**Kick-off: bevel cutting head for the gantry flame cutter**

Customers who cut weld preparations in thick plate now turn each part over or grind it by hand. We need an oxyfuel bevel head with its own vertical lift for our CNC gantry, 30 a year.

**Cutting**
- Plate up to 200 mm thick; bevels to 60° from vertical in any direction, round closed contours without stopping to unwind.
- The cutting point stays within 1 mm while the bevel changes.
- Rotation and bevel axes reach 110°/s. Lift: at least 350 mm of travel at 80 mm/s.
- It carries a machine torch with a 32 mm barrel and built-in ignition, 2.5 kg with its share of the hoses.
- Plate height is measured within 60 mm of the cut, over a 40 mm range, at every bevel and on rusty plate.
- Cut parts tip up. The nozzle must start to yield below 40 N from any side, signal a stop, and reseat itself.

**Fitting the machine**
- The gantry face has four M10 bolts, 232 mm apart across and 547 mm in height, and two 8 mm dowels, 160 mm apart and 6 mm above the lower bolts.
- Rotation axis at most 520 mm in front of that face; total mass at most 90 kg.
- Supply: 230 V, 1,100 W of motor power; cutting oxygen 12 bar, heating oxygen 5 bar, propane 1.5 bar, air 6 bar. Hose couplings to EN 560; oxygen cleanliness to ISO 15001.
- Surroundings: radiant heat, spatter, steel dust, possible gas leaks.

**Making it**
We are a machine builder with a general metal shop. There is no money for dedicated moulds, dies or casting patterns, and assembly must not depend on hand-fitting the axes. Aim for a works cost of €14,000 per head.

## Design

**1. What the numbers ask for**

The head needs three driven axes, four gas lines and a set of electrical lines that cross an endless joint. I size for a 65 kg moving head, 7 kg swinging with the torch, and full speed reached in 0.1 s. These masses are estimates.

**2. Let the axes meet at the cut**

A horizontal tilt axis 300 mm above the plate would throw the cutting point 300 × sin 60° = 260 mm sideways, and the gantry would have to chase it. A parallelogram linkage holds the point, but puts many joints near the flame.

I lean the tilt axis 34° from vertical and pass it, the rotation axis and the torch axis through one pivot, 19 mm ahead of the nozzle. Swinging the torch round this axis leans it without moving the pivot. A 30° axis would reach 60° only at a half turn. At 34°, 60° comes at 127° of swing, and the ±162° range gives 67°.

**3. Gas and current through an endless joint**

Three brass rings, 58 mm across and 27 mm apart, turn round a fixed 38 mm stainless shaft. Each gas has its own ring and two FKM seals. The spaces between rings vent outwards, so oxygen and fuel never share a seal. Air uses the shaft's centre.

Feed tubes rise through the spindle to a manifold. I allow 10 N m of seal drag, to be measured. Two 4 mm pins, 19.9 mm apart, hold it: 10 / 0.0199 = 502 N each, or 40 MPa in shear. A 24-way slip ring surrounds the tubes.

**4. Turning the rotor from behind**

The tubes occupy the centre, so the motor stands 179 mm behind it. A 400 W servo with a 10:1 gearbox drives a 36:144 tooth belt. Need: 30 kg at 0.2 m radius is 1.2 kg m²; × 22.7 rad/s² = 27 N m, plus 10 N m drag = 37 N m. The drive is rated at 45 N m. One 110 × 160 × 20 crossed roller bearing takes weight and tipping.

**5. A lift with no belt before its brake**

A belt between brake and screw could break and drop the head. The 600 W servo therefore sits directly above a 20 × 5 ball screw. Weight is 65 × 9.81 = 638 N against 1,500 N rated; 100 mm/s needs 1,200 rpm.

The guide blocks stand still and the rails travel. Fixed rails alone would be 188 mm of block span + 400 mm of stroke = 588 mm long; this column's plate is 534 mm long. With the head's weight about 0.3 m in front of the screw that lifts it, each size 20 block sees 638 × 0.3 / 0.11 / 2 = 870 N, far below its rating of over 10 kN.

**6. A tilt drive short enough for the arm**

From the arm's foot to its curved back there is about 115 mm along the tilt axis. A cased gear motor like the rotation drive is 188 mm long. I build a cartridge instead: a 100:1 strain wave gear, frameless 100 W motor, brake and encoder, 84 mm long from its output face, on a hollow shaft that lets the holder's cable through.

Gravity asks 7 × 9.81 × 0.14 × sin 34° = 5.4 N m, and acceleration 7 × 0.14² × 22.7 = 3.1 N m. The gear is rated at 16 N m.

The torch arm is a closed box of 3 mm steel. Beside its service window, a 58 N knock and 70 N of weight give about (58 × 470 + 70 × 200) / 15,000 mm³ = 2.8 MPa. Its closed form is there for stiffness.

**7. A torch that gives way**

Magnets would collect steel dust. One spring, 54.6 mm long when free and held at 34 mm, presses the torch sleeve's flat flange on a flat seat with 6.3 N/mm × 20.6 mm = 130 N; a short cone centres it. It tips over the 27 mm rim at 130 × 0.027 = 3.5 N m, which is 22 N at the nozzle, 157 mm below. The torch's own weight at 67° gives 2.5 × 9.81 × 0.1 × sin 67° = 2.3 N m, so at rest it stays seated. It can lift 13 mm or move 17 mm sideways at the nozzle. Three inductive sensors report it.

**8. Finding the plate at any bevel**

A capacitive ring on the nozzle would lean with the torch and change its reading with the bevel. A contact ball on a second arm, opposite the torch arm, stays vertical. Its centre is 54 mm from the rotation axis. Its lowest point moves 50 mm, from 36.5 mm above the pivot to 13.5 mm below. An air cylinder moves it and a length gauge reads it; the cost aim rules out a fourth servo.

**9. Keeping heat, gas and dust out**

Air flushes the hood, and two 12 mm drains in the deck let heavy propane out. A folded hood shields the probe. At the inlets and the union, fuel couplings are left-hand G3/8 and oxygen couplings right-hand G1/4, so a fuel hose cannot be swapped with an oxygen hose there.

The machine's hoses and cable pass through a clamp on the slide, which takes their weight. From the union, three metal-sheathed hoses run in a tied loop to the torch. Tilt and holder cables run inside the arm.

**Making 30 a year**

The cost aim and the ban on patterns decide for cut and welded plate over castings.

- Housing, drum and torch arm: S235, laser cut, rolled, welded and stress relieved. Bearing seat, rear face, ring and arm foot are machined afterwards, so weld distortion does not reach the axes.
- Covers, sensor arm strips and hood: 1.5 to 3 mm DC01, laser cut, folded or rolled. Bends need relief at corners.
- Column, slide and brackets: 6061-T6, laser cut or sawn, then milled. Spindle, bearing housing and pulley: turned.
- Union rings and manifold: brass, turned or milled. Shaft and tubes: 304, furnace brazed, then ground.
- Tilt shaft: 42CrMo4, turned and ground. Torch sleeve: turned 303. Probe rod: hardened 420.
- Spring coiled; gaskets cut from sheet; circuit boards in FR4.
- Bought: motors, gears, bearings, rails, ball screw, belt, slip ring, seals, sensors, cylinder, valve, torch, arrestors, hoses and connectors.

**Assembly and service**

1. Build slide, screw and motor onto the column; close its covers.
2. Bolt on the machined housing; fit bearing, spindle, pulley, gear motor, belt and slip ring.
3. Fit tilt cartridge and gas union to the welded rotor. Each union ring gets its elbow first, since none can be turned in later.
4. Raise the rotor on its cradle; its plug enters the socket as the ring meets its dowel. Fit the manifold from above.
5. Add tilt flange, holder, torch and probe, then hoses, hood and pointer. Calibrate the pivot.

The column door draws off sideways with the head on the gantry, and a hatch reaches the ball nut's grease nipple.

**Check against the brief**

- Bevel 60°: met in motion, 67°; cutting at 60° to be tested. With the pivot on the plate, a nozzle shield 35 mm long would clear it there by only 27 cos 60° − 15 sin 60° = 0.5 mm, less than the 1 mm allowed to the cutting point. The shield is therefore 32 mm long and clears by 30 cos 60° − 15.3 sin 60° = 1.7 mm; the nozzle's rim, which it leaves more open to spatter, clears by 26 cos 60° − 13.4 sin 60° = 1.4 mm. Steep cuts may need more stand-off; at 60° each millimetre of lift shifts the cut by tan 60° = 1.7 mm, which the gantry must correct.
- Closed contours: met; rotation has no stop.
- Cutting point within 1 mm: to be tested. There is no mechanical adjuster, only calibration.
- Axis speeds: met, 130°/s. Lift: met, 400 mm at 100 mm/s.
- Plate to 200 mm: nozzle chosen for it upright; cut to be tested. Missed for bevels in the thickest plate: at 60° the cut is 200 / cos 60° = 400 mm long, so this nozzle reaches only 200 cos 60° = 100 mm plate. More needs a larger nozzle, with its oxygen flow worked out; how thick is the plate that the buyer bevels at 60°?
- Torch, 32 mm and 2.5 kg: met; the sleeve is bored 32 mm, and the tilt gear carries 5.4 + 3.1 = 8.5 N m of its 16 N m. Ignition is built into the torch chosen.
- Height sensing: met for distance, 54 mm, and range, 50 mm; use at every bevel and on rusty plate to be tested.
- Yielding below 40 N: missed at steep bevels and from below. Upright it takes (130 + 25) × 0.027 / 0.157 = 27 N with the torch's weight. At 60° a push square to the torch takes ((130 + 12) × 0.027 ± 2.1) / 0.157 = 11 to 38 N, depending on the side; a 164 N spring would take up to 44 N. That is close to the limit, so it must be measured with the hoses on. A level push on the nozzle, toward the side to which the torch's top leans, takes more: ((130 + 12) × 0.027 + 2.1) / (0.157 cos 60° + 0.027 sin 60°) = 58 N, and over 40 N from a bevel of about 39°. A spring soft enough for that, about 60 N, would hold only (60 + 12) × 0.027 = 1.9 N m against the 2.1 N m of the torch's own weight, so a seat that yields more lightly when it leans has to be worked out. The weakest side yields at 11 N, so fast moves may unseat the torch; to be tested. A push straight up an upright torch must reach 130 + 25 = 155 N: does the buyer want 40 N from below too? Signal and reseating to be tested. The 17 mm of sideways room may not cover a gantry stop from rapid travel, and at 60° only 17 cos 60° − 4 sin 60° = 5 mm of it is level, as the nozzle also lifts 4 mm. The controller must therefore allow rapid travel only with the lift at the top of its stroke, and hold the gantry to 30 mm/s anywhere lower. A stop then takes 30 × 0.1 + 30² / (2 × 1,000) = 3.5 mm, if the gantry answers within 0.1 s and brakes at 1 m/s²; to be measured.
- Gantry bolts and dowels: met. Axis to face: met, 462 mm.
- Mass 90 kg: budget 76 kg, which may prove low; to be weighed.
- Supply: met, 600 + 400 + 100 = 1,100 W. Lift and rotation motors run on 230 V; the tilt motor needs a 48 V drive in the machine's cabinet, and the controls 24 V. Gas pressures: leak test to come.
- EN 560: specified for the fuel couplings, check valve and arrestors; the oxygen inlets and the torch's own couplings to be checked. ISO 15001: cleaning specified, to be verified.
- Heat, spatter, dust and leaks: to be tested. The lift rails stay open to dust, with only wipers on their blocks; covers for them have to be designed.
- No moulds, dies or patterns: met; a welding jig is needed. No hand-fitting: met by machined seats.
- 30 a year: processes suit it. €14,000: not costed, so purchase prices and shop hours must be added up before release; welded plate and the air-driven probe serve it.

Other trade-offs: rotation has no brake, changing its belt means lowering the rotor, and the hose loop's life over ±162° is untested. The rotor, some 30 kg, would drop if its screws came out with nothing under it. A welded cradle for a lift table therefore goes out with each head, and serves at assembly too: its four posts stand under the ring's rim, between the screws. It is loaded with 60 kg before its first use, and the rotor must rest on it before any of those screws is loosened. A cracked hose could feed a fire, so the loop must be cycled under pressure until one leaks, and hoses replaced well before that count.

**Open points**

The model below doesn't have the lighter breakaway, a larger nozzle for thick bevels, the rail covers, the rotor's cradle or the controller's travel limits yet.

- Holding up its release: a breakaway that yields below 40 N at steep bevels, the buyer's answers on pushes from below and on plate thickness at 60°, the rail covers, the rotor's cradle, the controller's travel limits, the costing, hose life and the gantry's measured stop.

design.py (build123d, millimetres) builds the pieces and their assembly, and ends with product, the parts list, where each made piece names the folder of its shop programs. Its other words: bodies: what moves as one, the first standing still; joins: how the copies of a body hold; joints: a tree, each at 0 in the pose drawn; stops: copies that meet at the end of a range; couples: gears, screws, belts and cables; springs: their two ends; cables: drawn only; order: each copy with the way it comes from, and how far; show: about six seconds of the product at work; stands: false if it is held, hung or bolted down; mounted: what a wall, door or bench holds; bends: pressed aside as the other moves; part_of: the larger machine; yearly: how many are made in a year; spec: the ratings, loads, sizes and flows of such a product; turn: leaves its place by turning; drives: what moves each axis; tools: tool points with their payload; unit: two parts of one bought reducer or screw. Part 1 of 5:

FILE: design.py
"""Endlessly rotating oxyfuel bevel head on its lift column."""

import functools
import math
from typing import NamedTuple

from build123d import *


# ---------------------------------------------------------------- axes
PIVOT_Z = 100  # the torch axis, the tilt axis and the rotation axis meet here
ARM_BEARING = 46  # where the torch arm stands, from +x
TILT_LEAN = 34  # the tilt axis from the vertical
TILT_POSE, TILT_REACH = 83, 162  # 162 leans the torch by 67 degrees
LIFT_RANGE, PROBE_RANGE = (-340, 60), (-44, 6)

BASE = Pos(0, 0, -109)  # puts the nozzle at z = 0
ROTOR = BASE * Rot(0, 0, ARM_BEARING)  # x toward the torch arm
SENSOR = ROTOR * Rot(0, 0, 180)  # x toward the sensor arm
IN_ARM = Pos(0, 0, PIVOT_Z) * Rot(0, TILT_LEAN, 0)
TILT = ROTOR * IN_ARM  # z up the tilt axis, from the pivot
SWUNG = TILT * Rot(0, 0, TILT_POSE)
IN_TORCH = Rot(0, TILT_LEAN, 0)
TORCH = SWUNG * IN_TORCH.inverse()  # z up the torch, x toward the tilt axis

# ---------------------------------------------------------------- stock and standards
SHEET, ARM_SHEET, WALL, FOOT_PLATE = 1.52, 1.9, 3.04, 4.76
THIN_PLATE, MID_PLATE, PLATE, THICK_PLATE = 6.35, 9.53, 12.7, 15.88
BEND_R, WELD_GAP = 1.6, 0.2
SLIP, REGISTER, PRESS = 0.04, 0.15, 0.02  # on the diameter: play of pilots, play of pilots over 120, grip of dowels and outer rings
RING_FIT = 0.01  # grip or play of a bearing's inner ring
PITCH = {3: 0.5, 4: 0.7, 5: 0.8, 6: 1, 8: 1.25}
CLEARANCE = {3: 3.4, 4: 4.5, 5: 5.5, 6: 6.6, 8: 9}
COUNTERBORE = {3: 6.5, 4: 8, 5: 9.5, 6: 11}
HEADS = {"ISO4762": {3: (5.5, 3), 4: (7, 4), 5: (8.5, 5), 6: (10, 6), 8: (13, 8)}, "ISO7380": {3: (5.7, 1.65), 4: (7.6, 2.2), 6: (10.5, 3.3)}, "ISO7045": {4: (8, 3.1)}}
KEYS = {3: 2.5, 4: 3, 5: 4, 6: 5, 8: 6}
CLINCH = {4: (7.9, 5.4), 5: (8.7, 6.4)}  # body, shank
CLINCH_H = 2
G38, G14, G18 = (16.66, 1.337), (13.16, 1.337), (9.73, 0.907)  # ISO 228 pipe threads: major diameter, pitch
RAMP, RAMP_L = 0.6, 1.6  # a 20 degree lead-in on every edge that an O-ring passes
BELT_PITCH, BELT_W, BELT_BACK, BELT_LINE, GROOVE_W, GROOVE_DEPTH = 5, 15, 1.7, 0.57, 3.175, 2.16  # HTD 5M
SERVO, SERVO_PILOT, SERVO_CIRCLE, SERVO_SHAFT, SERVO_FLANGE = 60, 50, 70, 14, 8
KEYWAYS, KEY_L = {12: (4, 2.5), 14: (5, 3)}, 14  # DIN 6885: width, and depth in the shaft
KEY_STARTS = (0.5, 19.5, 4.5)  # up the lift coupling for the screw and for the motor, and up the gearbox's pulley
STUDS = {3: (5, 4.5), 4: (8, 9)}  # hex spacers: stud, tapped depth
WASHER_T = 1  # ISO 7089 M5
X, Y, Z = Vector(1, 0, 0), Vector(0, 1, 0), Vector(0, 0, 1)
SIDE, FRONT, CUT = Plane.XZ, Plane.YZ, Mode.SUBTRACT


class Screws(NamedTuple):
    """A set of like screws. Each seat is where a head bears, with z toward the head; grip is the length down to the thread.
    The gantry shakes them: all are set with medium thread locker, but for earth screws and those in locknuts."""

    name: str
    m: int
    length: float
    grip: float
    seats: list
    frame: Location = BASE
    standard: str = "ISO4762"


def polar(radius, angle):
    return radius * math.cos(math.radians(angle)), radius * math.sin(math.radians(angle))


def seat(point, way=Z):
    return Plane(point, z_dir=way).location


def circle_of(count, radius, z, start=0, way=Z):
    return [seat((*polar(radius, start + k * 360 / count), z), way) for k in range(count)]


def both(value):
    return -value, value


def tip_radius(teeth):
    return teeth * BELT_PITCH / (2 * math.pi) - BELT_LINE


# ---------------------------------------------------------------- housing and hood
NOSE_R, FLARE, BACK_X = 126, 3.7, 258
GUARD_R, GUARD_Z, GUARD_TOP, GUARD_END = 145, 685, 722, 64
SKIRT_Z, WALL_TOP = 659, 905
WALL_SIDE = [(64, GUARD_TOP), (64, GUARD_Z), (95, GUARD_Z, 8), (122, SKIRT_Z, 8), (BACK_X, SKIRT_Z), (BACK_X, WALL_TOP), (210, WALL_TOP), (105, 814), (-140, 814),
             (-140, GUARD_TOP)]
WRAP_R, WRAP_X = NOSE_R + CLINCH_H + SHEET + 0.02, 264
WRAP_EDGE = [(-140, 791), (116, 791, 12), (221, 884, 12), (WRAP_X, 884)]
SHOULDER_X, SHOULDER_CROWN, SHOULDER_R, SHOULDER_HOLE_R = 252, 916, 860, 78
HOOD_R, HOOD_Z, HOOD_LEAN = 74.5, 958.5, 9
HOOD_BACK = [(WRAP_X - 3, SHOULDER_CROWN + SHEET + WELD_GAP), (250, HOOD_Z)]
HOOD_WINDOW = (-56, 145, -56, 56)
DECK_Z = 726
DECK_TOP, BACK_PLATE_X = DECK_Z + PLATE, BACK_X - PLATE
DECK_SEAT, DRAINS, DRAIN_D = DECK_TOP - 1, [(170, y) for y in both(97)], 12


def half_width(radius, x):
    return radius / math.cos(math.radians(FLARE)) + x * math.tan(math.radians(FLARE))


def hood_seats(radius):
    flanks = [seat((x, way * half_width(WRAP_R, x), z), (-math.tan(math.radians(FLARE)), way, 0)) for way in both(1) for x, z in ((103, 801), (241, 893))]
    return [s * Pos(0, 0, radius - WRAP_R) for s in (*flanks, seat((-WRAP_R, 0, 800), -X))]


HOOD_SCREWS = Screws("Hood screw", 4, 6, SHEET, hood_seats(WRAP_R), standard="ISO7045")

# ---------------------------------------------------------------- lift: the rails ride on the slide
SPACER_T, SPACER_HALF, SPACER_Z = 19.05, 12.7, (652, 905)
SLIDE_X, SLIDE_HALF = BACK_X + SPACER_T, 80
RAIL_X = SLIDE_X + THICK_PLATE
BLOCK_X = RAIL_X + 30  # HGH20 guide
COLUMN_X, COLUMN_REAR = BLOCK_X + THICK_PLATE / 2, BLOCK_X + THICK_PLATE
COLUMN_HALF, COLUMN_BACK, COLUMN_Z, COLUMN_TOP = 97, 437, 560, 1107
FOOT_TOP, HEAD_PLATE_TOP, COVER_Y = COLUMN_Z + PLATE, COLUMN_TOP + PLATE, COLUMN_HALF + ARM_SHEET
COVER_X, COVER_LIP, END_SCREW_X = 300, 14, 420
RIB_W, RIB_T, RIB_TOP = 19.05, 12.7, 900
RIB_X, RIB_Y = COLUMN_REAR + RIB_W / 2, COLUMN_HALF - RIB_T / 2
RAIL_Y, RAIL_Z, RAIL_L, RAIL_HOLES = 50, 648, 630, [45 + 60 * k for k in range(10)]
BLOCK_ZS, BLOCK_HOLES, BLOCK_SINK = (765, 875), [(y, z) for y in both(16) for z in both(18)], 5.2
LEDGE, RAIL_LEDGE, BLOCK_LEDGE = 2, (12 - RAIL_Y, RAIL_Y - 10), RAIL_Y + 22  # one rail and its blocks lie against milled shoulders; the other is run in to it
SCREW_X, SCREW_LEAD, SCREW_END, NUT_Z, NUT_D, NUT_NECK, NUT_HALF = 372, 5, 12, (960, 1000), 36, 24, 30
NUT_TURN, NIPPLE_BEARING = 232, 22.5  # turns the nut's grease nipple toward the hatch
NUT_HOLES = [polar(23.5, NUT_TURN + a) for a in (0, 45, 135, 180, 225, 315)]
SUPPORT_PILOT, SUPPORT_PILOT_L, SUPPORT_FLANGE, SUPPORT_HALF, SUPPORT_COLLAR, SUPPORT_NUT = 40, 17, 15, 26, 4, 10  # FK15
SCREW_NECK_Z, SCREW_END_Z = COLUMN_TOP - SUPPORT_FLANGE - SUPPORT_COLLAR, COLUMN_TOP + SUPPORT_PILOT_L + SUPPORT_NUT
COUPLING_D, COUPLING_L, COUPLING_HUB, COUPLING_Z = 39, 34, 15, SCREW_END_Z + 1
COUPLING_SETS = [seat((0, d / 2 + 6, z), Y) for d, z in ((SCREW_END, COUPLING_HUB / 2), (SERVO_SHAFT, COUPLING_L - COUPLING_HUB / 2))]
MOUNT_TOP, MOUNT_FLOOR, LIFT_MOTOR_L = HEAD_PLATE_TOP + 64, 6, 180
FOOT_BEARING, FOOT_BEARING_Z = (15, 32, 9), COLUMN_Z + 3
BUFFER_X, BUFFER_D, BUFFER_H, OVERRUN = 419, 30, 40, 28  # met 7 past each end of the range; they can give 20 before metal meets
BUFFERS = [seat((BUFFER_X, 0, FOOT_TOP)), seat((BUFFER_X, 0, COLUMN_TOP), -Z)]
LIMIT_Y, LIMIT_Z, LIMIT_REACH, LIMIT_NOTCH = 67, 820, 45, (1, 36)  # a switch drops out 3 past each end of the range
LIMITS = [seat((COLUMN_REAR, y, LIMIT_Z), X) for y in both(LIMIT_Y)]
GANTRY_X, GANTRY_T, GANTRY_HALF, GANTRY_H = 462, 16, 130, 36  # two flanges: the column hangs on two 8 mm dowels, and takes four M10 from the front
GANTRY_BOLT_Y, GANTRY_DOWELS = 116, [seat((GANTRY_X, y, COLUMN_Z + 24), X) for y in both(80)]
END_DOWEL, END_DOWEL_Y = (6, 20), 67
END_DOWELS = [seat((COLUMN_X, y, z), way) for z, way in ((FOOT_TOP, -Z), (COLUMN_TOP, Z)) for y in both(END_DOWEL_Y)]
LIFT_SOCKETS, LIFT_SOCKET_D = [seat((385, y, HEAD_PLATE_TOP)) for y in both(LIMIT_Y)], 16
HATCH_X, HATCH_Z, HATCH_SCREW_X = (324, 354), (910, 1050), 334
SLOT_SHIELD_X, SLOT_SHIELD_L, SLOT_SHIELD_TAB = BLOCK_X - 8, 148, 24
SLIDE_ENDS = [Pos(0, 0, RAIL_Z), Pos(0, 0, RAIL_Z + RAIL_L) * Rot(180, 0, 0)]
SLOT_SHIELD_SEATS = [seat((RAIL_X + LEDGE + SHEET, y, 14), X) for y in both(14)]
SUPPLY_X, SUPPLY_Z, SUPPLY_LINES = SLIDE_X - 15, 1215, [(38, 13), (-19, 13), (-38, 13), (19, 8), (0, 16)]  # y and diameter: three gases, air, cable
CHAIN_HOLES = [seat((SLIDE_X, y, z), -X) for y in both(32) for z in (1242, 1268)]  # for the moving end of the gantry's energy chain
SLIDE_DOWELS = [seat((BACK_X - 10, y, 773), X) for y in both(RAIL_Y)]
RAIL_SCREWS = Screws("Rail screw", 5, 20, 9, [seat((RAIL_X + 9, y, RAIL_Z + z), X) for y in both(RAIL_Y) for z in RAIL_HOLES])
BLOCK_SCREWS = Screws("Block screw", 5, 16, THICK_PLATE - BLOCK_SINK,
                      [seat((COLUMN_REAR - BLOCK_SINK, y + u, z + v), X) for y in both(RAIL_Y) for z in BLOCK_ZS for u, v in BLOCK_HOLES])
RIB_SCREWS = Screws("Rib screw", 5, 30, RIB_W, [seat((COLUMN_REAR + RIB_W, y, z), X) for y in both(RIB_Y) for z in (600, 740, 880)])
NUT_BRACKET_SCREWS = Screws("Nut bracket screw", 6, 25, THICK_PLATE + LEDGE - 6.5, [seat((SLIDE_X + 6.5, y, sum(NUT_Z) / 2 + z), -X) for y in both(13) for z in both(11)])
NUT_SCREWS = Screws("Ball nut screw", 6, 20, 10, [seat((SCREW_X + x, y, NUT_Z[0] - 10), -Z) for x, y in NUT_HOLES])
FOOT_SCREWS = Screws("Column foot screw", 6, 20, PLATE - 6.2, [seat((COLUMN_X, y, COLUMN_Z + 6.2), -Z) for y in (-84, -50, 50, 84)])
TOP_SCREWS = Screws("Column top screw", 6, 25, PLATE, [seat((COLUMN_X, y, HEAD_PLATE_TOP)) for y in (-84, -50, 50, 84)])
SUPPORT_SCREWS = Screws("Support screw", 5, 25, SUPPORT_FLANGE, [Pos(SCREW_X, 0) * s for s in circle_of(4, 25, COLUMN_TOP - SUPPORT_FLANGE, 45, -Z)])
LIFT_MOTOR_SCREWS = Screws("Lift motor screw", 5, 80, MOUNT_TOP + SERVO_FLANGE - HEAD_PLATE_TOP,
                           [Pos(SCREW_X, 0) * s for s in circle_of(4, SERVO_CIRCLE / 2, MOUNT_TOP + SERVO_FLANGE, 45)])
COLUMN_EARTH_SCREWS = Screws("Column earth screw", 5, 10, 0, [seat((415, 42, HEAD_PLATE_TOP))])
RIB_HOLE_ZS = (645, 832)
COVER_SEATS = [*((RIB_X, z) for z in RIB_HOLE_ZS), (END_SCREW_X, COLUMN_TOP + PLATE / 2)]
COVER_SCREWS = Screws("Column cover screw", 4, 8, ARM_SHEET, [seat((x, -COVER_Y, z), -Y) for x, z in COVER_SEATS], standard="ISO7045")
DOOR_SCREWS = Screws("Column door screw", 4, 8, ARM_SHEET, [seat((x, COVER_Y, z), Y) for x, z in (*COVER_SEATS, (END_SCREW_X, COLUMN_Z + PLATE / 2))], standard="ISO7045")
HATCH_SCREWS = Screws("Hatch screw", 4, 10, SHEET + ARM_SHEET, [seat((HATCH_SCREW_X, -COVER_Y - SHEET, z), -Y) for z in (HATCH_Z[0] + 7, HATCH_Z[1] - 7)],
                      standard="ISO7045")
SLOT_SHIELD_SCREWS = Screws("Slot shield screw", 4, 12, SHEET, [end * s for end in SLIDE_ENDS for s in SLOT_SHIELD_SEATS], standard="ISO7380")
SUPPLY_SCREWS = Screws("Supply clamp screw", 6, 40, 30, [seat((SLIDE_X - 30, y, SUPPLY_Z), -X) for y in both(64)])
SLIDE_SCREWS = Screws("Slide screw", 8, 45, PLATE + SPACER_T, [seat((BACK_PLATE_X, y, z), -X) for y in both(RAIL_Y) for z in (675, 833, 893)])
SPARE_GLAND = seat((BACK_X, -105, 853), X)

# ---------------------------------------------------------------- pointer tube beside the column
POINTER_X, POINTER_Y, POINTER_D, POINTER_WALL, POINTER_Z, POINTER_BORE = 289, -135, 22.225, 1.5, (574, 828), 22.5
POINTER = Pos(POINTER_X, POINTER_Y)
CLAMP_Z, CLAMP_TAB, CLAMP_LIP_Y = (608, 688), 5, POINTER_Y - 6
SLEEVE_R, SLEEVE_Z, LASER_D, LASER_BORE, CAP_R, CAP_Z = 16.5, (480, 584), 16, 16.5, 13, (816, 840)
CLAMP_SCREWS = Screws("Pointer clamp screw", 5, 12, CLAMP_TAB, [seat((SLIDE_X - CLAMP_TAB, -72, z), -X) for z in (655, 680)])
TUBE_SCREWS = Screws("Tube screw", 5, 8, 2, [seat((POINTER_X + way * (POINTER_D / 2 + 8), POINTER_Y, z), X * way) for way, z in ((-1, 623), (-1, 648), (1, 648))])
LASER_SET = seat((LASER_D / 2 + 8, 0, 506), X)
POINTER_LUG_X, POINTER_LUG_Y, POINTER_LUG_Z = (-15.5, 1), -POINTER_D / 2, (730, 762)
LUG_SCREWS = Screws("Pointer lug screw", 3, 5, 0, [seat((-11.5, POINTER_LUG_Y - FOOT_PLATE, sum(POINTER_LUG_Z) / 2 + z), -Y) for z in (-10, 0, 10)],
                    BASE * POINTER, "ISO7380")

# ---------------------------------------------------------------- rotation axis
RING_R, RING_Z, RING_TOP, RING_WEB, RING_RECESS_R = 136, 684, 696, 690, 110
PULLEY_R = 131  # the belt passes over it
PULLEY_TEETH, PINION_TEETH, PINION_X = 144, 36, 179
PULLEY_Z, TEETH_Z, PULLEY_TOP, PULLEY_WEB = 692, 706, 724, 712
SPINDLE_PILOT_R, SEAL_R, SEAL_SEAT_R, SPINDLE_BORE_R = 62, 60, 70, 40
MAIN_BEARING, BEARING_Z = (110, 160, 20), 742  # crossed roller ring RB11020
BEARING_TOP, RETAINER_TOP, HOUSING_R, HOUSING_PILOT_R = BEARING_Z + MAIN_BEARING[2], 770, 100, 85
NECK_R, NECK_BORE_R, NECK_TOP = 19.05, 17, 895
SLIP_R, SLIP_Z = 49.5, (792, 882)
GEARBOX_Z, GEARBOX_PILOT, MOTOR_Z, MOTOR_TOP = DECK_TOP + THIN_PLATE, 40, 823, 933
POSTS, POST_D, INLET_Z, INLET_R, INLET_X = [(x, y) for x, half in ((100, 52), (228, 30)) for y in both(half)], 15.875, 943, 62, 240
INLET_TOP = INLET_Z + THIN_PLATE
HOME, HOME_R, HOME_BEARING = 8, 108, 50
RING_DOWEL, TARGET = seat((*polar(124, 15), 688)), seat((106, 0, PULLEY_TOP - 13))
LEAD_R, LEAD_HALF, SENSOR_LEAD_R = 29, 15, 50  # ways for the leads from the slip ring
LEAD_CHANNEL, LEAD_CHANNEL_TOP, LEAD_SLOT = (40, 118, *both(LEAD_HALF), 7), 702, (94, 121.5, *both(LEAD_HALF), 4)
CONNECTOR_X, INLET_GLAND, INLET_GLAND_D, REDUCER_H = 62, seat((126, 0, INLET_TOP)), 25, 15
MATE_X, MATE_Y, MATE_SPACERS, CARRIER_Z = 24, 23.5, (25, 35), BEARING_Z + MAIN_BEARING[2] - 4  # the rotor's plug meets its socket as the ring goes on its dowel
MATE_PLUG_Z, MATE_SOCKET_Z = RING_WEB + MATE_SPACERS[0], CARRIER_Z - MATE_SPACERS[1]
MATE_STUDS = [[seat((MATE_X, y, z), way) for y in both(MATE_Y)] for z, way in ((RING_WEB, Z), (CARRIER_Z, -Z))]
MATE_PLUG_SCREWS, MATE_SOCKET_SCREWS = (Screws(name, 3, 5, 1, [s * Pos(0, 0, length + 1) for s in studs], ROTOR, "ISO7380")
                                        for name, studs, length in zip(("Rotor plug screw", "Rotor socket screw"), MATE_STUDS, MATE_SPACERS))
SLIP_SETS = [seat((*polar(NECK_R - SLIP / 2 + 8, a), SLIP_Z[1] + 6), (*polar(1, a), 0)) for a in (90, 180)]
BELT_GUARD_X, BELT_GUARD_SPACER, BELT_GUARD_HOLES = 70, 22, [(x, y) for x in (115, 225) for y in both(108)]
BELT_GUARD_Z = DECK_Z - BELT_GUARD_SPACER - SHEET
BELT_GUARD_SCREWS = Screws("Belt guard screw", 4, 8, SHEET, [seat((x, y, BELT_GUARD_Z), -Z) for x, y in BELT_GUARD_HOLES], standard="ISO7380")
GUARD_BLOCK_AT, GUARD_BLOCK_Z = (176, 50), 686
GUARD_BLOCK_SCREWS = Screws("Guard block screw", 5, 20, BELT_GUARD_Z + SHEET - GUARD_BLOCK_Z, [Pos(*GUARD_BLOCK_AT) * seat((x, 0, GUARD_BLOCK_Z), -Z) for x in both(10.5)])
DECK_EARTH_SCREWS = Screws("Deck earth screw", 5, 10, 0, [seat((128, 92, DECK_TOP))])
RING_EARTH_SCREWS = Screws("Ring earth screw", 5, 6, 0, [seat((*polar(52, 135), RING_WEB))], ROTOR)
BEARING_SCREWS = Screws("Bearing screw", 6, 40, RETAINER_TOP - DECK_SEAT, circle_of(8, 91, RETAINER_TOP, 22.5))
CARRIER_SCREWS = Screws("Carrier screw", 5, 20, 8.3, circle_of(6, 47.5, RETAINER_TOP, 30), ROTOR)
PULLEY_SCREWS = Screws("Pulley screw", 6, 25, 13, circle_of(8, 71, PULLEY_WEB - 13, 22.5, -Z), ROTOR)
RING_SCREWS = Screws("Ring screw", 6, 16, 6, [seat((*polar(124, a), RING_TOP - 6), -Z) for a in range(30, 360, 30) if a != 180], ROTOR)
GEARBOX_SCREWS = Screws("Gearbox screw", 5, 12, THIN_PLATE, [Pos(PINION_X, 0) * s for s in circle_of(4, 26, DECK_TOP, 45, -Z)])
TENSION_SCREWS = Screws("Tension screw", 6, 16, THIN_PLATE, [seat((PINION_X + x, y, GEARBOX_Z)) for x in both(25) for y in both(42)])
POST_SCREWS = Screws("Post screw", 6, 16, THIN_PLATE, [seat((x, y, INLET_TOP)) for x, y in POSTS])
CONNECTOR_SCREWS = Screws("Connector screw", 4, 10, 4, [seat((CONNECTOR_X + x, y, INLET_TOP + 4)) for x in both(16) for y in both(41.5)])

# ---------------------------------------------------------------- gas union
UNION_R, UNION_FLANGE_R, UNION_Z, UNION_PITCH, UNION_HEAD_Z, UNION_PILOT_R = 29, 39, 548, 27, 662, 24
PORT_Z, PORT_FACE, OUTLET_BEARING, PLUG_BEARING, SEAL_ZS = 15.5, 27.5, 205, 130, (5.9, 25.1)
UNION_RING_ZS = [UNION_Z + k * UNION_PITCH for k in range(3)]
UNION_TOP_Z = UNION_Z + 3 * UNION_PITCH
TIE_R, TIE_BEARING, TIE_Z, CAP_FLANGE_Z, CAP_NOSE_Z = 32.5, 175, (533, 672), 542, 522
SHAFT_R, SHAFT_Z, SHAFT_NOSE_R, AIR_SEAL_Z = 19, (531, 644), 6, 535
UPPER_BEARING, UPPER_BEARING_Z, LOWER_BEARING = (35, 47, 7), 635, (25, 37, 7)
FEED_R, FEED_BEARINGS, FEED_Z, GAS_TUBE, AIR_TUBE, TUBE_WALL = 11, (60, 180, 300), (636, 917), 9.525, 6.35, 0.9
MANIFOLD_AF, MANIFOLD_Z, MANIFOLD_PORT_Z, MANIFOLD_SEAL_Z, AIR_BORE = 50.8, 903, 928, (907, 913), 5.8
SPIDER_D, SPIDER_Z, SEAL_GROOVES = 30, 897, (2.15, 1.27)  # the grooves squeeze the gas and air seals by 14 and 15 percent
TORQUE_PINS = [seat((*polar(11.5, a), MANIFOLD_Z - 18)) for a in (0, 120)]  # enter the spider before the tubes reach their seals
PURGE = seat((*polar(MANIFOLD_AF / 2, 240), 923), (*polar(1, 240), 0))  # 15 l of air a minute flush the hood, and leave by the deck's drains
VENT_D, VENT_Z, VENT_ROOM = 1.5, 2.6, 3.4
RISER_R = 42
ELBOW_REACH, OUTLET_DROOP = (40, 60, 40), (6, 13, 15)  # from the lowest ring up
OUTLETS = [Rot(0, 0, OUTLET_BEARING) * Pos(r, 0, z + PORT_Z) * Rot(-90 - a, 0, 0) for r, z, a in zip(ELBOW_REACH, UNION_RING_ZS, OUTLET_DROOP)]
ARRESTOR_ENDS = (79, 99, 99)
TIE_RODS = circle_of(4, TIE_R, CAP_FLANGE_Z, TIE_BEARING, -Z)
UNION_SCREWS = Screws("Union screw", 5, 16, RING_WEB - RING_Z, circle_of(4, TIE_R, RING_WEB, TIE_BEARING + 25), ROTOR)
MANIFOLD_SCREWS = Screws("Manifold screw", 5, 16, THIN_PLATE, circle_of(3, 19, INLET_TOP))

# ---------------------------------------------------------------- drum and torch arm
DRUM_R, DRUM_EDGE = 115, [(-120, 662.5), (0, 645), (120, 616.5)]
ARM_X, ARM_HALF, ARM_BACK_CENTRE, ARM_BACK_R, FOOT_L = 117, 49, (-231, 378), 471, 300
ARM_INNER = ARM_HALF - WALL
ARM_GLANDS = [seat((ARM_X, y, 502), -X) for y in both(24)]
ARM_COVER_X, GASKET = ARM_X - WASHER_T - SHEET, 1.5  # two washers limit the foam gasket's squeeze to a third
ARM_WINDOW, ARM_PLUG = (-21, 21, 528, 598), seat((ARM_COVER_X, 13, 544), -X)
ARM_TAB_Z = ARM_WINDOW[3] + 1
TILT_SOCKETS = [seat((ARM_X + 16, y, ARM_TAB_Z), -Z) for y in both(11)]  # motor with brake, and encoder; behind the arm's cover
ARM_BOSS, ARM_PIN_HOLES = seat((168, -ARM_HALF, 385), -Y), [(162, 436), (183, 431), (159, 524)]
ARM_COVER_SCREWS = Screws("Arm cover screw", 4, 8, SHEET + WASHER_T, [seat((ARM_COVER_X, y, 572), -X) for y in both(31)], ROTOR, "ISO7380")
BOSS_SCREWS = Screws("Inspection screw", 6, 8, 0, [ARM_BOSS * Pos(0, 0, 5)], ROTOR, "ISO7380")

# ---------------------------------------------------------------- tilt axis, measured up the axis from the pivot
FLANGE_R, FLANGE_L, OUTPUT_L, LUG_R, LUG_HALF = 46, 282, 292, 55, 8.8
GEAR_R, GEAR_L, CARTRIDGE_R, CARTRIDGE_TOP, END_CAP_TOP = 31, (295, 318.5), 35, 352, 358  # CSD-17-2UH
STATOR_R, STATOR_L, BRAKE_TOP, ENCODER_TOP, TILT_BEARING, TILT_BEARING_LS = 25, (329, 345), 369, 376, (15, 24, 5), (321, 351)
WAVE_BORE, WAVE_GRIP, WAVE_L = 14, 0.04, (307.5, 316)  # the wave generator's H7 bore is pressed on a ground s6 seat, which carries the motor's torque
CABLE_TUBE, CABLE_TUBE_L, STOP_PIN, FLANGE_DOWEL = 7.938, (278, 379), seat((-53, 0, 284)), seat((34, 0, 274))
MOTOR_LEAD_SLOT = (-26.5, -19.5, 5)  # in the end cap, so that the lead passes the arm's foot; potted with silicone
GEAR_SCREWS = Screws("Gear screw", 3, 30, GEAR_L[1] - GEAR_L[0], circle_of(10, 28.2, GEAR_L[0], 18, -Z), TILT)
CARTRIDGE_SCREWS = Screws("Cartridge screw", 4, 12, FOOT_L - GEAR_L[0], circle_of(6, 40, GEAR_L[0], 30, -Z), TILT, "ISO7380")
END_CAP_SCREWS = Screws("End cap screw", 3, 12, END_CAP_TOP - CARTRIDGE_TOP, circle_of(4, 30, END_CAP_TOP, 45), TILT)
BRAKE_SCREWS = Screws("Brake screw", 3, 25, ENCODER_TOP - END_CAP_TOP, circle_of(3, 19.5, ENCODER_TOP, 0), TILT)
OUTPUT_HOLES, OUTPUT_GRIP = circle_of(8, 13.5, OUTPUT_L, 22.5, -Z), 4.8  # the gear's eight M5 on a 27 mm circle
OUTPUT_SCREWS = Screws("Output screw", 5, 12, OUTPUT_GRIP, [s * Pos(0, 0, OUTPUT_GRIP) for s in OUTPUT_HOLES], SWUNG)
PAD = 12
BRACKET_SCREWS = Screws("Bracket screw", 5, 20, PAD, [seat((x, y, FLANGE_L - PAD), -Z) for x in (-14, 26) for y in both(15)], SWUNG)

# ---------------------------------------------------------------- torch holder, measured up the torch from the pivot
BARREL_R, HOLDER_R, HOLDER_Z, BASE_X, EAR_X, BRACKET_X = 16, 33.5, (146, 223), 50, 66, 72
BRACKET_HALF, BRACKET_Z, WEB_HALF = 22, (160, 255), 7
BASE_Y, BASE_Z, EAR_Z = (-35, 52), (168, 235), (155, 253)
ROOM_R, FLOOR_Z, FLOOR_BORE_R, SEAT_R, SEAT_ANGLE, BREAK_LIFT, BREAK_TIP = 28, (167, 176), 19.2, 20.8, 30, 13, 6.3
CLAMP_R, CLAMP_FLANGE_R, CLAMP_NECK_R, CLAMP_ENDS, CLAMP_FLANGE_TOP, CLAMP_NECK_TOP, CLAMP_EAR, SLIT = 17.8, 27, 22.5, (155, 205), 186, 195, 5, 2.5
SPRING_D, SPRING_WIRE, SPRING_COILS, SPRING_FREE, SPRING_TOP = 53, 3.5, 2, 54.6, 220
TOUCH_R, LID_BORE_R, GUIDE_BORE_R = 24.3, 23, 21
TOUCH_SENSORS, GUIDE_PIN = circle_of(3, TOUCH_R, FLOOR_Z[1] - 0.4, 60), seat((*polar(TOUCH_R, 120), FLOOR_Z[1] - 16))
HOLDER_LEAD, LEAD_WELL, LEAD_WELL_Z = seat((BRACKET_X + PAD, 14, 185), X), (37, 14), (158, 189)
LIDS = [Pos(0, 0, HOLDER_Z[0] - WALL), Pos(0, 0, HOLDER_Z[1])]
HOLDER_DOWELS = [seat((BASE_X - 7, 0, z), X) for z in (176, 214)]
BOX_X, BOX_Y, BOX_Z, BOX_FLOOR, BOX_LEAD = 170, (30, 62), (156.5, 232), 50, (141, 206.5)
BOX_GASKET, BOX_SQUEEZE, SHIELD_GAP = 1, 0.15, 3
BOX_COVER_Y, BOX_LEADS = BOX_Y[0] - BOX_GASKET + BOX_SQUEEZE, [(112, 1.6), (115, 1.6), (118, 1.6), (138, 4)]  # x and diameter of each lead
LID_HOLES = [*((22, y) for y in both(27)), *(polar(30.75, a) for a in both(135))]
TOP_LID_SCREWS = Screws("Top lid screw", 3, 8, WALL, [seat((x, y, HOLDER_Z[1] + WALL)) for x, y in LID_HOLES], TORCH, "ISO7380")
LOW_LID_SCREWS = Screws("Lower lid screw", 3, 8, WALL, [seat((x, y, HOLDER_Z[0] - WALL), -Z) for x, y in LID_HOLES], TORCH, "ISO7380")
SHELL_SCREWS = Screws("Shell screw", 4, 8, SHEET, [seat((40, way * (HOLDER_R + SHEET), z), Y * way) for way in both(1) for z in (164, 203)], TORCH, "ISO7380")
HOLDER_SCREWS = Screws("Holder screw", 5, 25, 16.5, [seat((BASE_X + 16.5, y, z), X) for y in both(27.5) for z in (176, 192)], TORCH)
BASE_SCREWS = Screws("Base screw", 5, 25, 16.5, [seat((BRACKET_X - 16.5, y, z), -X) for y in both(14.5) for z in (174.5, 226)], TORCH)
BOX_SCREWS = Screws("Junction box screw", 5, 12, BRACKET_X - EAR_X, [seat((EAR_X, 44, z), -X) for z in (162, 222)], TORCH)
EARTH_SCREWS = Screws("Earth screw", 5, 6, 0, [seat((EAR_X, 41, 246), -X)], TORCH)
BOX_COVER_SCREWS = Screws("Box cover screw", 3, 8, BOX_Y[0] - BOX_COVER_Y + SHEET,
                          [seat((x, BOX_COVER_Y - SHEET, z), -Y) for x, z in ((78, 192), (120, 160.2), (120, 228.3), (166.3, 192))], TORCH, "ISO7380")
SHIELD_SCREWS = Screws("Shield screw", 4, 10, SHEET + SHIELD_GAP, [seat((*at, BOX_Z[0] - SHIELD_GAP - SHEET), -Z) for at in ((78, 35), (105, 55), (140, 37))], TORCH)
TORCH_SCREWS = Screws("Torch clamp screw", 4, 16, CLAMP_EAR + SLIT / 2, [seat((21.5, -CLAMP_EAR, (FLOOR_Z[1] + CLAMP_FLANGE_TOP) / 2), -Y)], TORCH)
TORCH_INLETS = [seat((22, 0, 351), -Y), seat((-17, -2, 346), -Y), seat((3, -24, 331), -Y)]  # fuel, heating oxygen, cutting oxygen
IGNITION_PLUG, HOSE_NUT_END, FERRULE_L = (6, 16), 30, 18
BARREL_SCREWS = [seat((*polar(BARREL_R, 135), z), (*polar(1, 135), 0)) for z in (87, 229)]
IGNITER_SCREWS = [seat((x, 22, z), Y) for x, z in ((1, 258), (-11, 297), (19, 297))]
HOSE_D, THIN_CONDUIT_D = 13, 7
HOSE_PLACES, CONDUIT_PLACE = [polar(7.6, a) for a in (0, 120, 240)], polar(12, 60)

# ---------------------------------------------------------------- sensor arm, box and probe
SENSOR_TAPER, SENSOR_HALF, SENSOR_KNEE_X, SENSOR_TOP = 10, 38.1, 144, 678
CASE_X, CASE_DEPTH, CASE_HALF, CASE_Z, CASE_CORNER = 231, 43, 85, (267, 442), 20
RELIEF, SEAM_GAP = 0.8, 0.1  # each bend stops short of its corner; beyond the bend the flaps meet for the weld
SENSOR_FOOT_X = CASE_X + FOOT_PLATE
SENSOR_OUTER = [(116, SENSOR_TOP), (SENSOR_KNEE_X, SENSOR_TOP, 4), (200, 626, 4), (275, 467, 540), (255, 290, 4), (SENSOR_FOOT_X + 3, 283)]
SENSOR_INNER = [(74, 641), (165, 592, 4), (SENSOR_FOOT_X, 468, 230), (SENSOR_FOOT_X, 283)]
SENSOR_ROOT = [(57, 652, 12), (57, RING_Z), (100.8, RING_Z), (100.8, 660), (106, 660), (106, SENSOR_TOP)]
SENSOR_FOOT_TOP, SENSOR_LEAD_Z, CASE_SPACER, PROBE_SPACER = 352, 310, 38, 40
SENSOR_LEAD, SENSOR_BUSH_D = seat((CASE_X, 0, SENSOR_LEAD_Z), -X), 18
CASE_BACK_X = CASE_X - SHEET - CASE_SPACER  # the inner face of the back plate
CANOPY_X, CANOPY_CORNER, CANOPY_DROP, CANOPY_SKIRT, CANOPY_NOTCH = (120, 229), 22, 58, 38, 28
PROBE_PLATE_X = CASE_BACK_X - WALL - PROBE_SPACER - MID_PLATE
PROBE_HALF, PROBE_FRONT, PROBE_Z, PROBE_FLOOR = 29.5, 97.5, (240, 434), 6
PROBE_RAIL_Z, PROBE_RAIL_HOLES, SLIDER_X, SLIDER_Z, BRIDGE_Z = (241, 328), (247, 272, 297, 322), PROBE_PLATE_X - 13, (291, 315), (329, 337)  # MGN12 guide
CYLINDER_AT, GAUGE_AT = (116, 18), (116, -18)
ROD_X, ROD_D, ROD_Z, FINGER_Z, FINGER_TURN, BALL_D = 110, 6.35, (156, 300), 165, -12, 17
FINGER = SENSOR * Pos(ROD_X, 0) * Rot(0, 0, FINGER_TURN)
FINGER_SIDE = [(5.5, FINGER_Z), (5.5, 150, 6), (1, 139, 6), (-36, 133.5, 10), (-51, 135), (-51, 143), (-14, 147.5, 4), (-5.5, 157, 4), (-5.5, FINGER_Z)]
BALL_SEAT, FINGER_HALF, FINGER_ROUND = seat((-51, 0, 139), -X), 5, 4
CONDUIT_ENDS = [seat((211, CASE_HALF, 391), Y), seat((124, PROBE_HALF + SHEET, 391), Y)]
CONDUIT_LOOP, CONDUIT_R, CONDUIT_RIBS = [(205, 122, 384), (190, 142, 367), (165, 146, 354), (141, 126, 355), (127, 85, 379)], 11, 36
VALVE_AT = (52, 335)
CASE_SCREWS = Screws("Sensor box screw", 5, 10, FOOT_PLATE + SHEET, [seat((SENSOR_FOOT_X, y, z), X) for y in both(31) for z in (277, 343)], SENSOR)
CASE_FRONT_SCREWS = Screws("Box front screw", 4, 10, SHEET, [seat((CASE_X, y, z), X) for y in both(30) for z in (288, 332)], SENSOR)
CASE_BACK_SCREWS = Screws("Box back screw", 4, 10, WALL, [seat((CASE_BACK_X - WALL, y, z), -X) for y in both(30) for z in (288, 332)], SENSOR)
PROBE_SEATS = [(y, z) for y in both(20) for z in (277, 415)]
PROBE_BACK_SCREWS = Screws("Probe back screw", 4, 10, WALL, [seat((CASE_BACK_X, y, z), X) for y, z in PROBE_SEATS], SENSOR)
PROBE_PLATE_SCREWS = Screws("Probe plate screw", 4, 16, MID_PLATE, [seat((PROBE_PLATE_X, y, z), -X) for y, z in PROBE_SEATS], SENSOR)
PROBE_RAIL_SCREWS = Screws("Probe rail screw", 3, 12, 3.5, [seat((PROBE_PLATE_X - 3.5, 0, z), -X) for z in PROBE_RAIL_HOLES], SENSOR)
SLIDER_SCREWS = Screws("Slider screw", 3, 20, 17, [seat((SLIDER_X - 17, y, sum(SLIDER_Z) / 2 + z), -X) for y in both(10) for z in both(7.5)], SENSOR)
BRIDGE_SCREWS = Screws("Bridge screw", 3, 16, MID_PLATE, [seat((PROBE_PLATE_X + MID_PLATE, y, 333), X) for y in both(14)], SENSOR)
FLOOR_SCREWS = Screws("Probe floor screw", 4, 12, PROBE_FLOOR, [seat((PROBE_PLATE_X + MID_PLATE / 2, y, PROBE_Z[0] - PROBE_FLOOR), -Z) for y in both(18)], SENSOR)
PROBE_COVER_SCREWS = Screws("Probe cover screw", 4, 8, SHEET, [seat((PROBE_PLATE_X + MID_PLATE / 2, way * (PROBE_HALF + SHEET), z), Y * way) for way in both(1)
        for z in (256, 360)], SENSOR, "ISO7380")
VALVE_SCREWS = Screws("Valve screw", 3, 20, 15, [seat((CASE_BACK_X + 15, VALVE_AT[0], VALVE_AT[1] + z), X) for z in both(12)], SENSOR)


def canopy_seats(out):
    """Points on the two sloping corners of the sensor box, out from their outer faces."""
    return [seat((216, way * (CASE_HALF - CASE_CORNER / 2), CASE_Z[1] - CASE_CORNER / 2), (0, way, 1)) * Pos(0, 0, out) for way in both(1)]


CANOPY_SCREWS = Screws("Sensor hood screw", 4, 6, 2 * SHEET, canopy_seats(SHEET), SENSOR, "ISO7380")

# ---------------------------------------------------------------- boards
BOARD_T, BOARD_SPACER, BOARD_MARGIN, TERMINAL_SIZE, INTERFACE_SIZE = 1.6, 6, 4, (90, 56), (68, 48)
TERMINAL_BOARD = Pos(185, -97, DECK_TOP + BOARD_SPACER)
PROBE_BOARD = Plane((CASE_BACK_X + BOARD_SPACER, -8, 378), x_dir=Y, z_dir=X).location
TERMINAL_PLUGS = {"J1": (-24, 17), "J2": (2, 17), "J3": (-26, -17), "J4": (28, 17)}  # cabinet, slip ring, home switch, pointer
INTERFACE_PLUGS = {"J1": (15, 12), "J2": (-8, 12), "J3": (20, -12)}  # slip ring, sensors, valve
PLUG_H = 6
HOLDER_BOARD = Plane((123, BOX_FLOOR - BOARD_SPACER, 194.5), x_dir=X, z_dir=-Y).location


def board_holes(size):
    return [(x, y) for x in both(size[0] / 2 - BOARD_MARGIN) for y in both(size[1] / 2 - BOARD_MARGIN)]


def board_seats(board, size, z=-BOARD_SPACER):
    return [board * Pos(x, y, z) for x, y in board_holes(size)]


TERMINAL_SCREWS = Screws("Terminal board screw", 3, 5, BOARD_T, board_seats(TERMINAL_BOARD, TERMINAL_SIZE, BOARD_T))
PROBE_BOARD_SCREWS = Screws("Probe board screw", 3, 5, BOARD_T, board_seats(PROBE_BOARD, INTERFACE_SIZE, BOARD_T), SENSOR)
HOLDER_BOARD_SCREWS = Screws("Holder board screw", 3, 5, BOARD_T, board_seats(HOLDER_BOARD, INTERFACE_SIZE, BOARD_T), TORCH)


# ================================================================ features
def path(points, closed=False):
    """A wire through points; a third number rounds that corner."""
    with BuildLine() as line:
        Polyline(*[p[:2] for p in points], close=closed)
        for x, y, radius in (p for p in points if len(p) > 2):
            fillet(line.vertices().sort_by_distance((x, y, 0))[0], radius)
    return line.wire()


def outline(points):
    face = Face(path(points, closed=True))
    return face if face.normal_at().Z > 0 else -face


def oblong(x0, x1, y0, y1, radius=0):
    corner = (radius,) if radius else ()
    return outline([(x0, y0, *corner), (x1, y0, *corner), (x1, y1, *corner), (x0, y1, *corner)])


def disc(d, x=0, y=0):
    return Pos(x, y) * Face(Wire.make_circle(d / 2))


def hexagon(af, turn=0):
    return outline([polar(af / math.sqrt(3), turn + 60 * k) for k in range(6)])


def slot(x0, x1, width, y=0):
    with BuildSketch() as sketch:
        with Locations(((x0 + x1) / 2, y)):
            SlotCenterToCenter(x1 - x0, width)
    return sketch.face()


def nose(radius, x_end, flare=FLARE):
    """A round nose toward -x, and two straight flanks that run back to x_end."""
    x, y = polar(radius, 90 + flare)
    y_end = y + (x_end - x) * math.tan(math.radians(flare))
    with BuildLine() as line:
        Line((x_end, y_end), (x, y))
        ThreePointArc((x, y), (-radius, 0), (x, -y))
        Line((x, -y), (x_end, -y_end))
    return line.wire()


def nosed(radius, x_end, flare=FLARE):
    wire = nose(radius, x_end, flare)
    return Face(Wire([*wire.edges(), Edge.make_line(wire @ 1, wire @ 0)]))


def prism(face, low, high, plane=Plane.XY):
    return Solid.extrude(plane.offset(low) * face, plane.z_dir * (high - low))


def pad(face, low, high, plane=Plane.XY, mode=Mode.ADD):
    extrude(plane.offset(low) * face, high - low, dir=plane.z_dir, mode=mode)


def turned(profile, edge=0.5, mode=Mode.ADD):
    """Revolves (radius, z) points about z. Outside corners get a lead-in chamfer of edge; a third number gives a corner its own."""
    spots, points = [Vector(*p[:2]) for p in profile], []
    sense = sum(a.cross(b).Z for a, b in zip(spots, spots[1:] + spots[:1]))
    for given, before, here, after in zip(profile, spots[-1:] + spots, spots, spots[1:] + spots[:1]):
        a, b = before - here, after - here
        square = abs(a.dot(b)) < 1e-6 and b.cross(a).Z * sense > 0 and here.X > 0
        size = given[2] if len(given) > 2 else edge * (square and min(a.length, b.length) > 2.4 * edge)
        points += [here + a.normalized() * size, here + b.normalized() * size] if size else [here]
    revolve(SIDE * Face(Wire.make_polygon(points)), Axis.Z, mode=mode)


def tube(inner, outer, low, high, edge=0.5):
    turned([(inner, low), (outer, low), (outer, high), (inner, high)], edge)


def bored(seats, d, depth, above=0):
    """Flat-bottomed or through holes, from above each seat down to depth below it."""
    with Locations(*[s * Pos(0, 0, (above - depth) / 2) for s in seats]):
        Cylinder(d / 2, depth + above, mode=CUT)


def drilled(seats, d, depth):
    """Blind holes that end in the drill's point."""
    bored(seats, d, depth)
    with Locations(*[s * Pos(0, 0, -depth - 0.15 * d) for s in seats]):
        Cone(0, d / 2, 0.3 * d, mode=CUT)


def countersunk(seats, d, wider, angle):
    """Opens the mouth of each hole by wider a side, at angle to its axis."""
    depth = wider / math.tan(math.radians(angle))
    with Locations(*[s * Pos(0, 0, -depth / 2) for s in seats]):
        Cone(d / 2, d / 2 + wider, depth, mode=CUT)


def blind_thread(seats, m, engaged, pitch=None):
    pitch = pitch or PITCH[m]
    drilled(seats, round(m - pitch, 1), engaged + 3.5 * pitch)
    bored(seats, m, engaged + 1.5 * pitch)


def clearance(screws, sunk=0):
    bored(screws.seats, CLEARANCE[screws.m], screws.grip + 0.2, 0.2)
    if sunk:
        bored(screws.seats, COUNTERBORE[screws.m], 0, sunk)


def tapped(screws, through=0):
    mouths = [s * Pos(0, 0, -screws.grip) for s in screws.seats]
    if through:
        bored(mouths, screws.m, through)
    else:
        blind_thread(mouths, screws.m, screws.length - screws.grip)


def skin_of(wire, low, high, plane=Plane.XY):
    return Shell.extrude(plane.offset(low) * wire, plane.z_dir * (high - low))


def sheet(skin, trim, thickness, inside):
    """Sheet metal with square edges: the part of skin that lies in trim, thickened toward the point inside (away from it if negative)."""
    shell = Shell([face for whole in skin.faces() if (part := whole & trim) for face in part.faces()])
    face = shell.faces().sort_by(SortBy.AREA)[-1]
    way = math.copysign(1, face.normal_at().dot(Vector(inside) - face.position_at(0.5, 0.5)))
    add(Solid.thicken(shell, way * thickness))


def flange(plane, a, b, angle, shape, thickness=SHEET):
    """Folds the edge a to b of a sheet (it lies left of the edge, from the plane down) up by angle, and adds the flat beyond.
    shape has x along the edge and runs out toward -y; the flat's own plane is returned."""
    start, along = plane.from_local_coords((*a, 0)), plane.from_local_coords((*b, 0)) - plane.from_local_coords((*a, 0))
    edge, axis = Plane(start, x_dir=along, z_dir=plane.z_dir), Axis(start + plane.z_dir * BEND_R, -along)
    revolve(edge * (SIDE * oblong(0, along.length, -thickness, 0)), axis, angle)
    flat = Plane(edge.location.position + (Vertex(start).rotate(axis, angle).center() - start), x_dir=along, z_dir=plane.z_dir.rotate(axis, angle))
    pad(shape, -thickness, 0, flat)
    return flat


def key_of(shaft, start):
    """A parallel key where it lies in its shaft, on the side toward -y."""
    width, depth = KEYWAYS[shaft]
    return Rot(0, 0, 90) * slot(start + width / 2, start + KEY_L - width / 2, width), shaft / 2 - depth, shaft / 2 - depth + width, SIDE


def belt_grooves(teeth, low, high):
    root = tip_radius(teeth) - GROOVE_DEPTH + GROOVE_W / 2
    with BuildSketch() as grooves:
        with PolarLocations(root + 1, teeth):
            SlotCenterToCenter(2, GROOVE_W)
    pad(grooves.sketch, low, high, mode=CUT)


# ================================================================ column and carriage
def make_column_plate():  # carries the four guide blocks on a milled face, and the end plates on milled ends; the nut bracket runs in its slot
    with BuildPart() as part:
        pad(oblong(*both(COLUMN_HALF), FOOT_TOP, COLUMN_TOP), BLOCK_X, COLUMN_REAR, FRONT)
        pad(oblong(BLOCK_LEDGE, COLUMN_HALF, FOOT_TOP, COLUMN_TOP), BLOCK_X - LEDGE, BLOCK_X, FRONT)
        pad(oblong(*both(NUT_NECK + 4), NUT_Z[0] + LIFT_RANGE[0] - OVERRUN, NUT_Z[1] + LIFT_RANGE[1] + OVERRUN, 4), BLOCK_X, COLUMN_REAR, FRONT, CUT)
        clearance(BLOCK_SCREWS, 6)
        bored(LIMITS, HOME, THICK_PLATE)
        tapped(RIB_SCREWS, THICK_PLATE + LEDGE)
        drilled(END_DOWELS, END_DOWEL[0] - PRESS, END_DOWEL[1] / 2 + 1.5)
        for screws in (FOOT_SCREWS, TOP_SCREWS, HATCH_SCREWS):
            tapped(screws)
    return part.part


def make_column_rib():  # stiffens the column plate behind the blocks, and takes the cover's screws
    with BuildPart() as part:
        pad(oblong(COLUMN_REAR, COLUMN_REAR + RIB_W, COLUMN_HALF - RIB_T, COLUMN_HALF), FOOT_TOP + 1, RIB_TOP)
        clearance(RIB_SCREWS)
        bored([seat((RIB_X, COLUMN_HALF, z), Y) for z in RIB_HOLE_ZS], 4, RIB_T)
    return part.part


def dowel_slot():
    """The second dowel only squares an end plate, so the two need not match in distance."""
    return Pos(COLUMN_X, END_DOWEL_Y) * Rot(0, 0, 90) * slot(*both(0.5), END_DOWEL[0])

def column_end(low):
    """An end plate of the column, with its flange for the gantry."""
    front = GANTRY_X - GANTRY_T
    half = [(BLOCK_X, COLUMN_HALF), (front, COLUMN_HALF, 6.5), (front, GANTRY_HALF), (GANTRY_X, GANTRY_HALF)]
    pad(outline(half + [(x, -y, *radius) for x, y, *radius in half[::-1]]), low, low + PLATE)
    pad(oblong(front, GANTRY_X, *both(GANTRY_HALF)), low, low + GANTRY_H)
    bored([seat((GANTRY_X, y, low + GANTRY_H / 2), X) for y in both(GANTRY_BOLT_Y)], 11, GANTRY_T)
    bored([seat((COLUMN_X, -END_DOWEL_Y, low + PLATE))], END_DOWEL[0], PLATE)
    pad(dowel_slot(), low, low + PLATE, mode=CUT)
    bored([seat((BUFFER_X, 0, low + PLATE))], 8, PLATE)
    tapped(DOOR_SCREWS)


def make_column_foot():  # the ball screw's loose bearing floats in it; it hangs on the gantry's dowels
    with BuildPart() as part:
        column_end(COLUMN_Z)
        clearance(FOOT_SCREWS, 7)
        bored(GANTRY_DOWELS, 8, GANTRY_T)
        bored([seat((SCREW_X, 0, FOOT_TOP))], FOOT_BEARING[1] + PRESS, FOOT_TOP - FOOT_BEARING_Z + 1)
        bored([seat((SCREW_X, 0, FOOT_TOP))], 28, PLATE)
    return part.part


def make_column_top():  # holds the ball screw's fixed bearing, and the lift motor above it
    with BuildPart() as part:
        column_end(COLUMN_TOP)
        clearance(TOP_SCREWS)
        for screws in (SUPPORT_SCREWS, LIFT_MOTOR_SCREWS, COLUMN_EARTH_SCREWS):
            tapped(screws, PLATE)
        tapped(COVER_SCREWS)
        bored(LIFT_SOCKETS, LIFT_SOCKET_D, PLATE)
        pad(disc(SUPPORT_PILOT + SLIP, SCREW_X), COLUMN_TOP, HEAD_PLATE_TOP, mode=CUT)
    return part.part


def make_motor_mount():  # centres the lift motor on the fixed bearing's spigot, so that its brake holds the screw with no belt between
    with BuildPart() as part:
        pad(oblong(SCREW_X - SERVO / 2 - 1, SCREW_X + SERVO / 2 + 1, *both(SERVO / 2 + 1), 4), HEAD_PLATE_TOP, MOUNT_TOP)
        pad(disc(SERVO_PILOT + SLIP, SCREW_X), HEAD_PLATE_TOP + MOUNT_FLOOR, MOUNT_TOP, mode=CUT)
        pad(disc(SUPPORT_PILOT + SLIP, SCREW_X), HEAD_PLATE_TOP, MOUNT_TOP, mode=CUT)
        clearance(LIFT_MOTOR_SCREWS)
        bored([Pos(SCREW_X, 0, COUPLING_Z) * s for s in COUPLING_SETS], 7, 0, SERVO / 2)  # a key reaches the coupling here
    return part.part


def column_side(way, reach):
    """A side of the column, folded round its back by reach."""
    side, rear, ends = Plane((0, way * COLUMN_HALF, 0), x_dir=X * way, z_dir=-Y * way), way * (COLUMN_BACK - BEND_R), (FOOT_TOP + 0.5, COLUMN_TOP - 0.5)
    pad(oblong(way * COVER_X, rear, COLUMN_Z, HEAD_PLATE_TOP), -ARM_SHEET, 0, side)
    flange(side, *[(rear, z) for z in ends[::way]], 90, oblong(0, ends[1] - ends[0], BEND_R - reach, 0), ARM_SHEET)


def make_column_cover():  # its screw seats are left bare, which earths it
    with BuildPart() as part:
        column_side(-1, COVER_LIP)
        clearance(COVER_SCREWS)
        clearance(HATCH_SCREWS)
        pad(oblong(HATCH_X[0] + 4, HATCH_X[1] - 2, HATCH_Z[0] + 14, HATCH_Z[1] - 14, 5), COLUMN_HALF, COVER_Y, SIDE, CUT)  # for greasing the ball nut
    return part.part


def make_column_door():  # side and back in one; it draws off sideways while the column hangs on the gantry
    with BuildPart() as part:
        column_side(1, 2 * COLUMN_HALF - COVER_LIP - 0.5)
        clearance(DOOR_SCREWS)
    return part.part


def make_column_hatch():
    with BuildPart() as part:
        pad(oblong(*HATCH_X, *HATCH_Z, 5), COVER_Y, COVER_Y + SHEET, SIDE)
        clearance(HATCH_SCREWS)
    return part.part
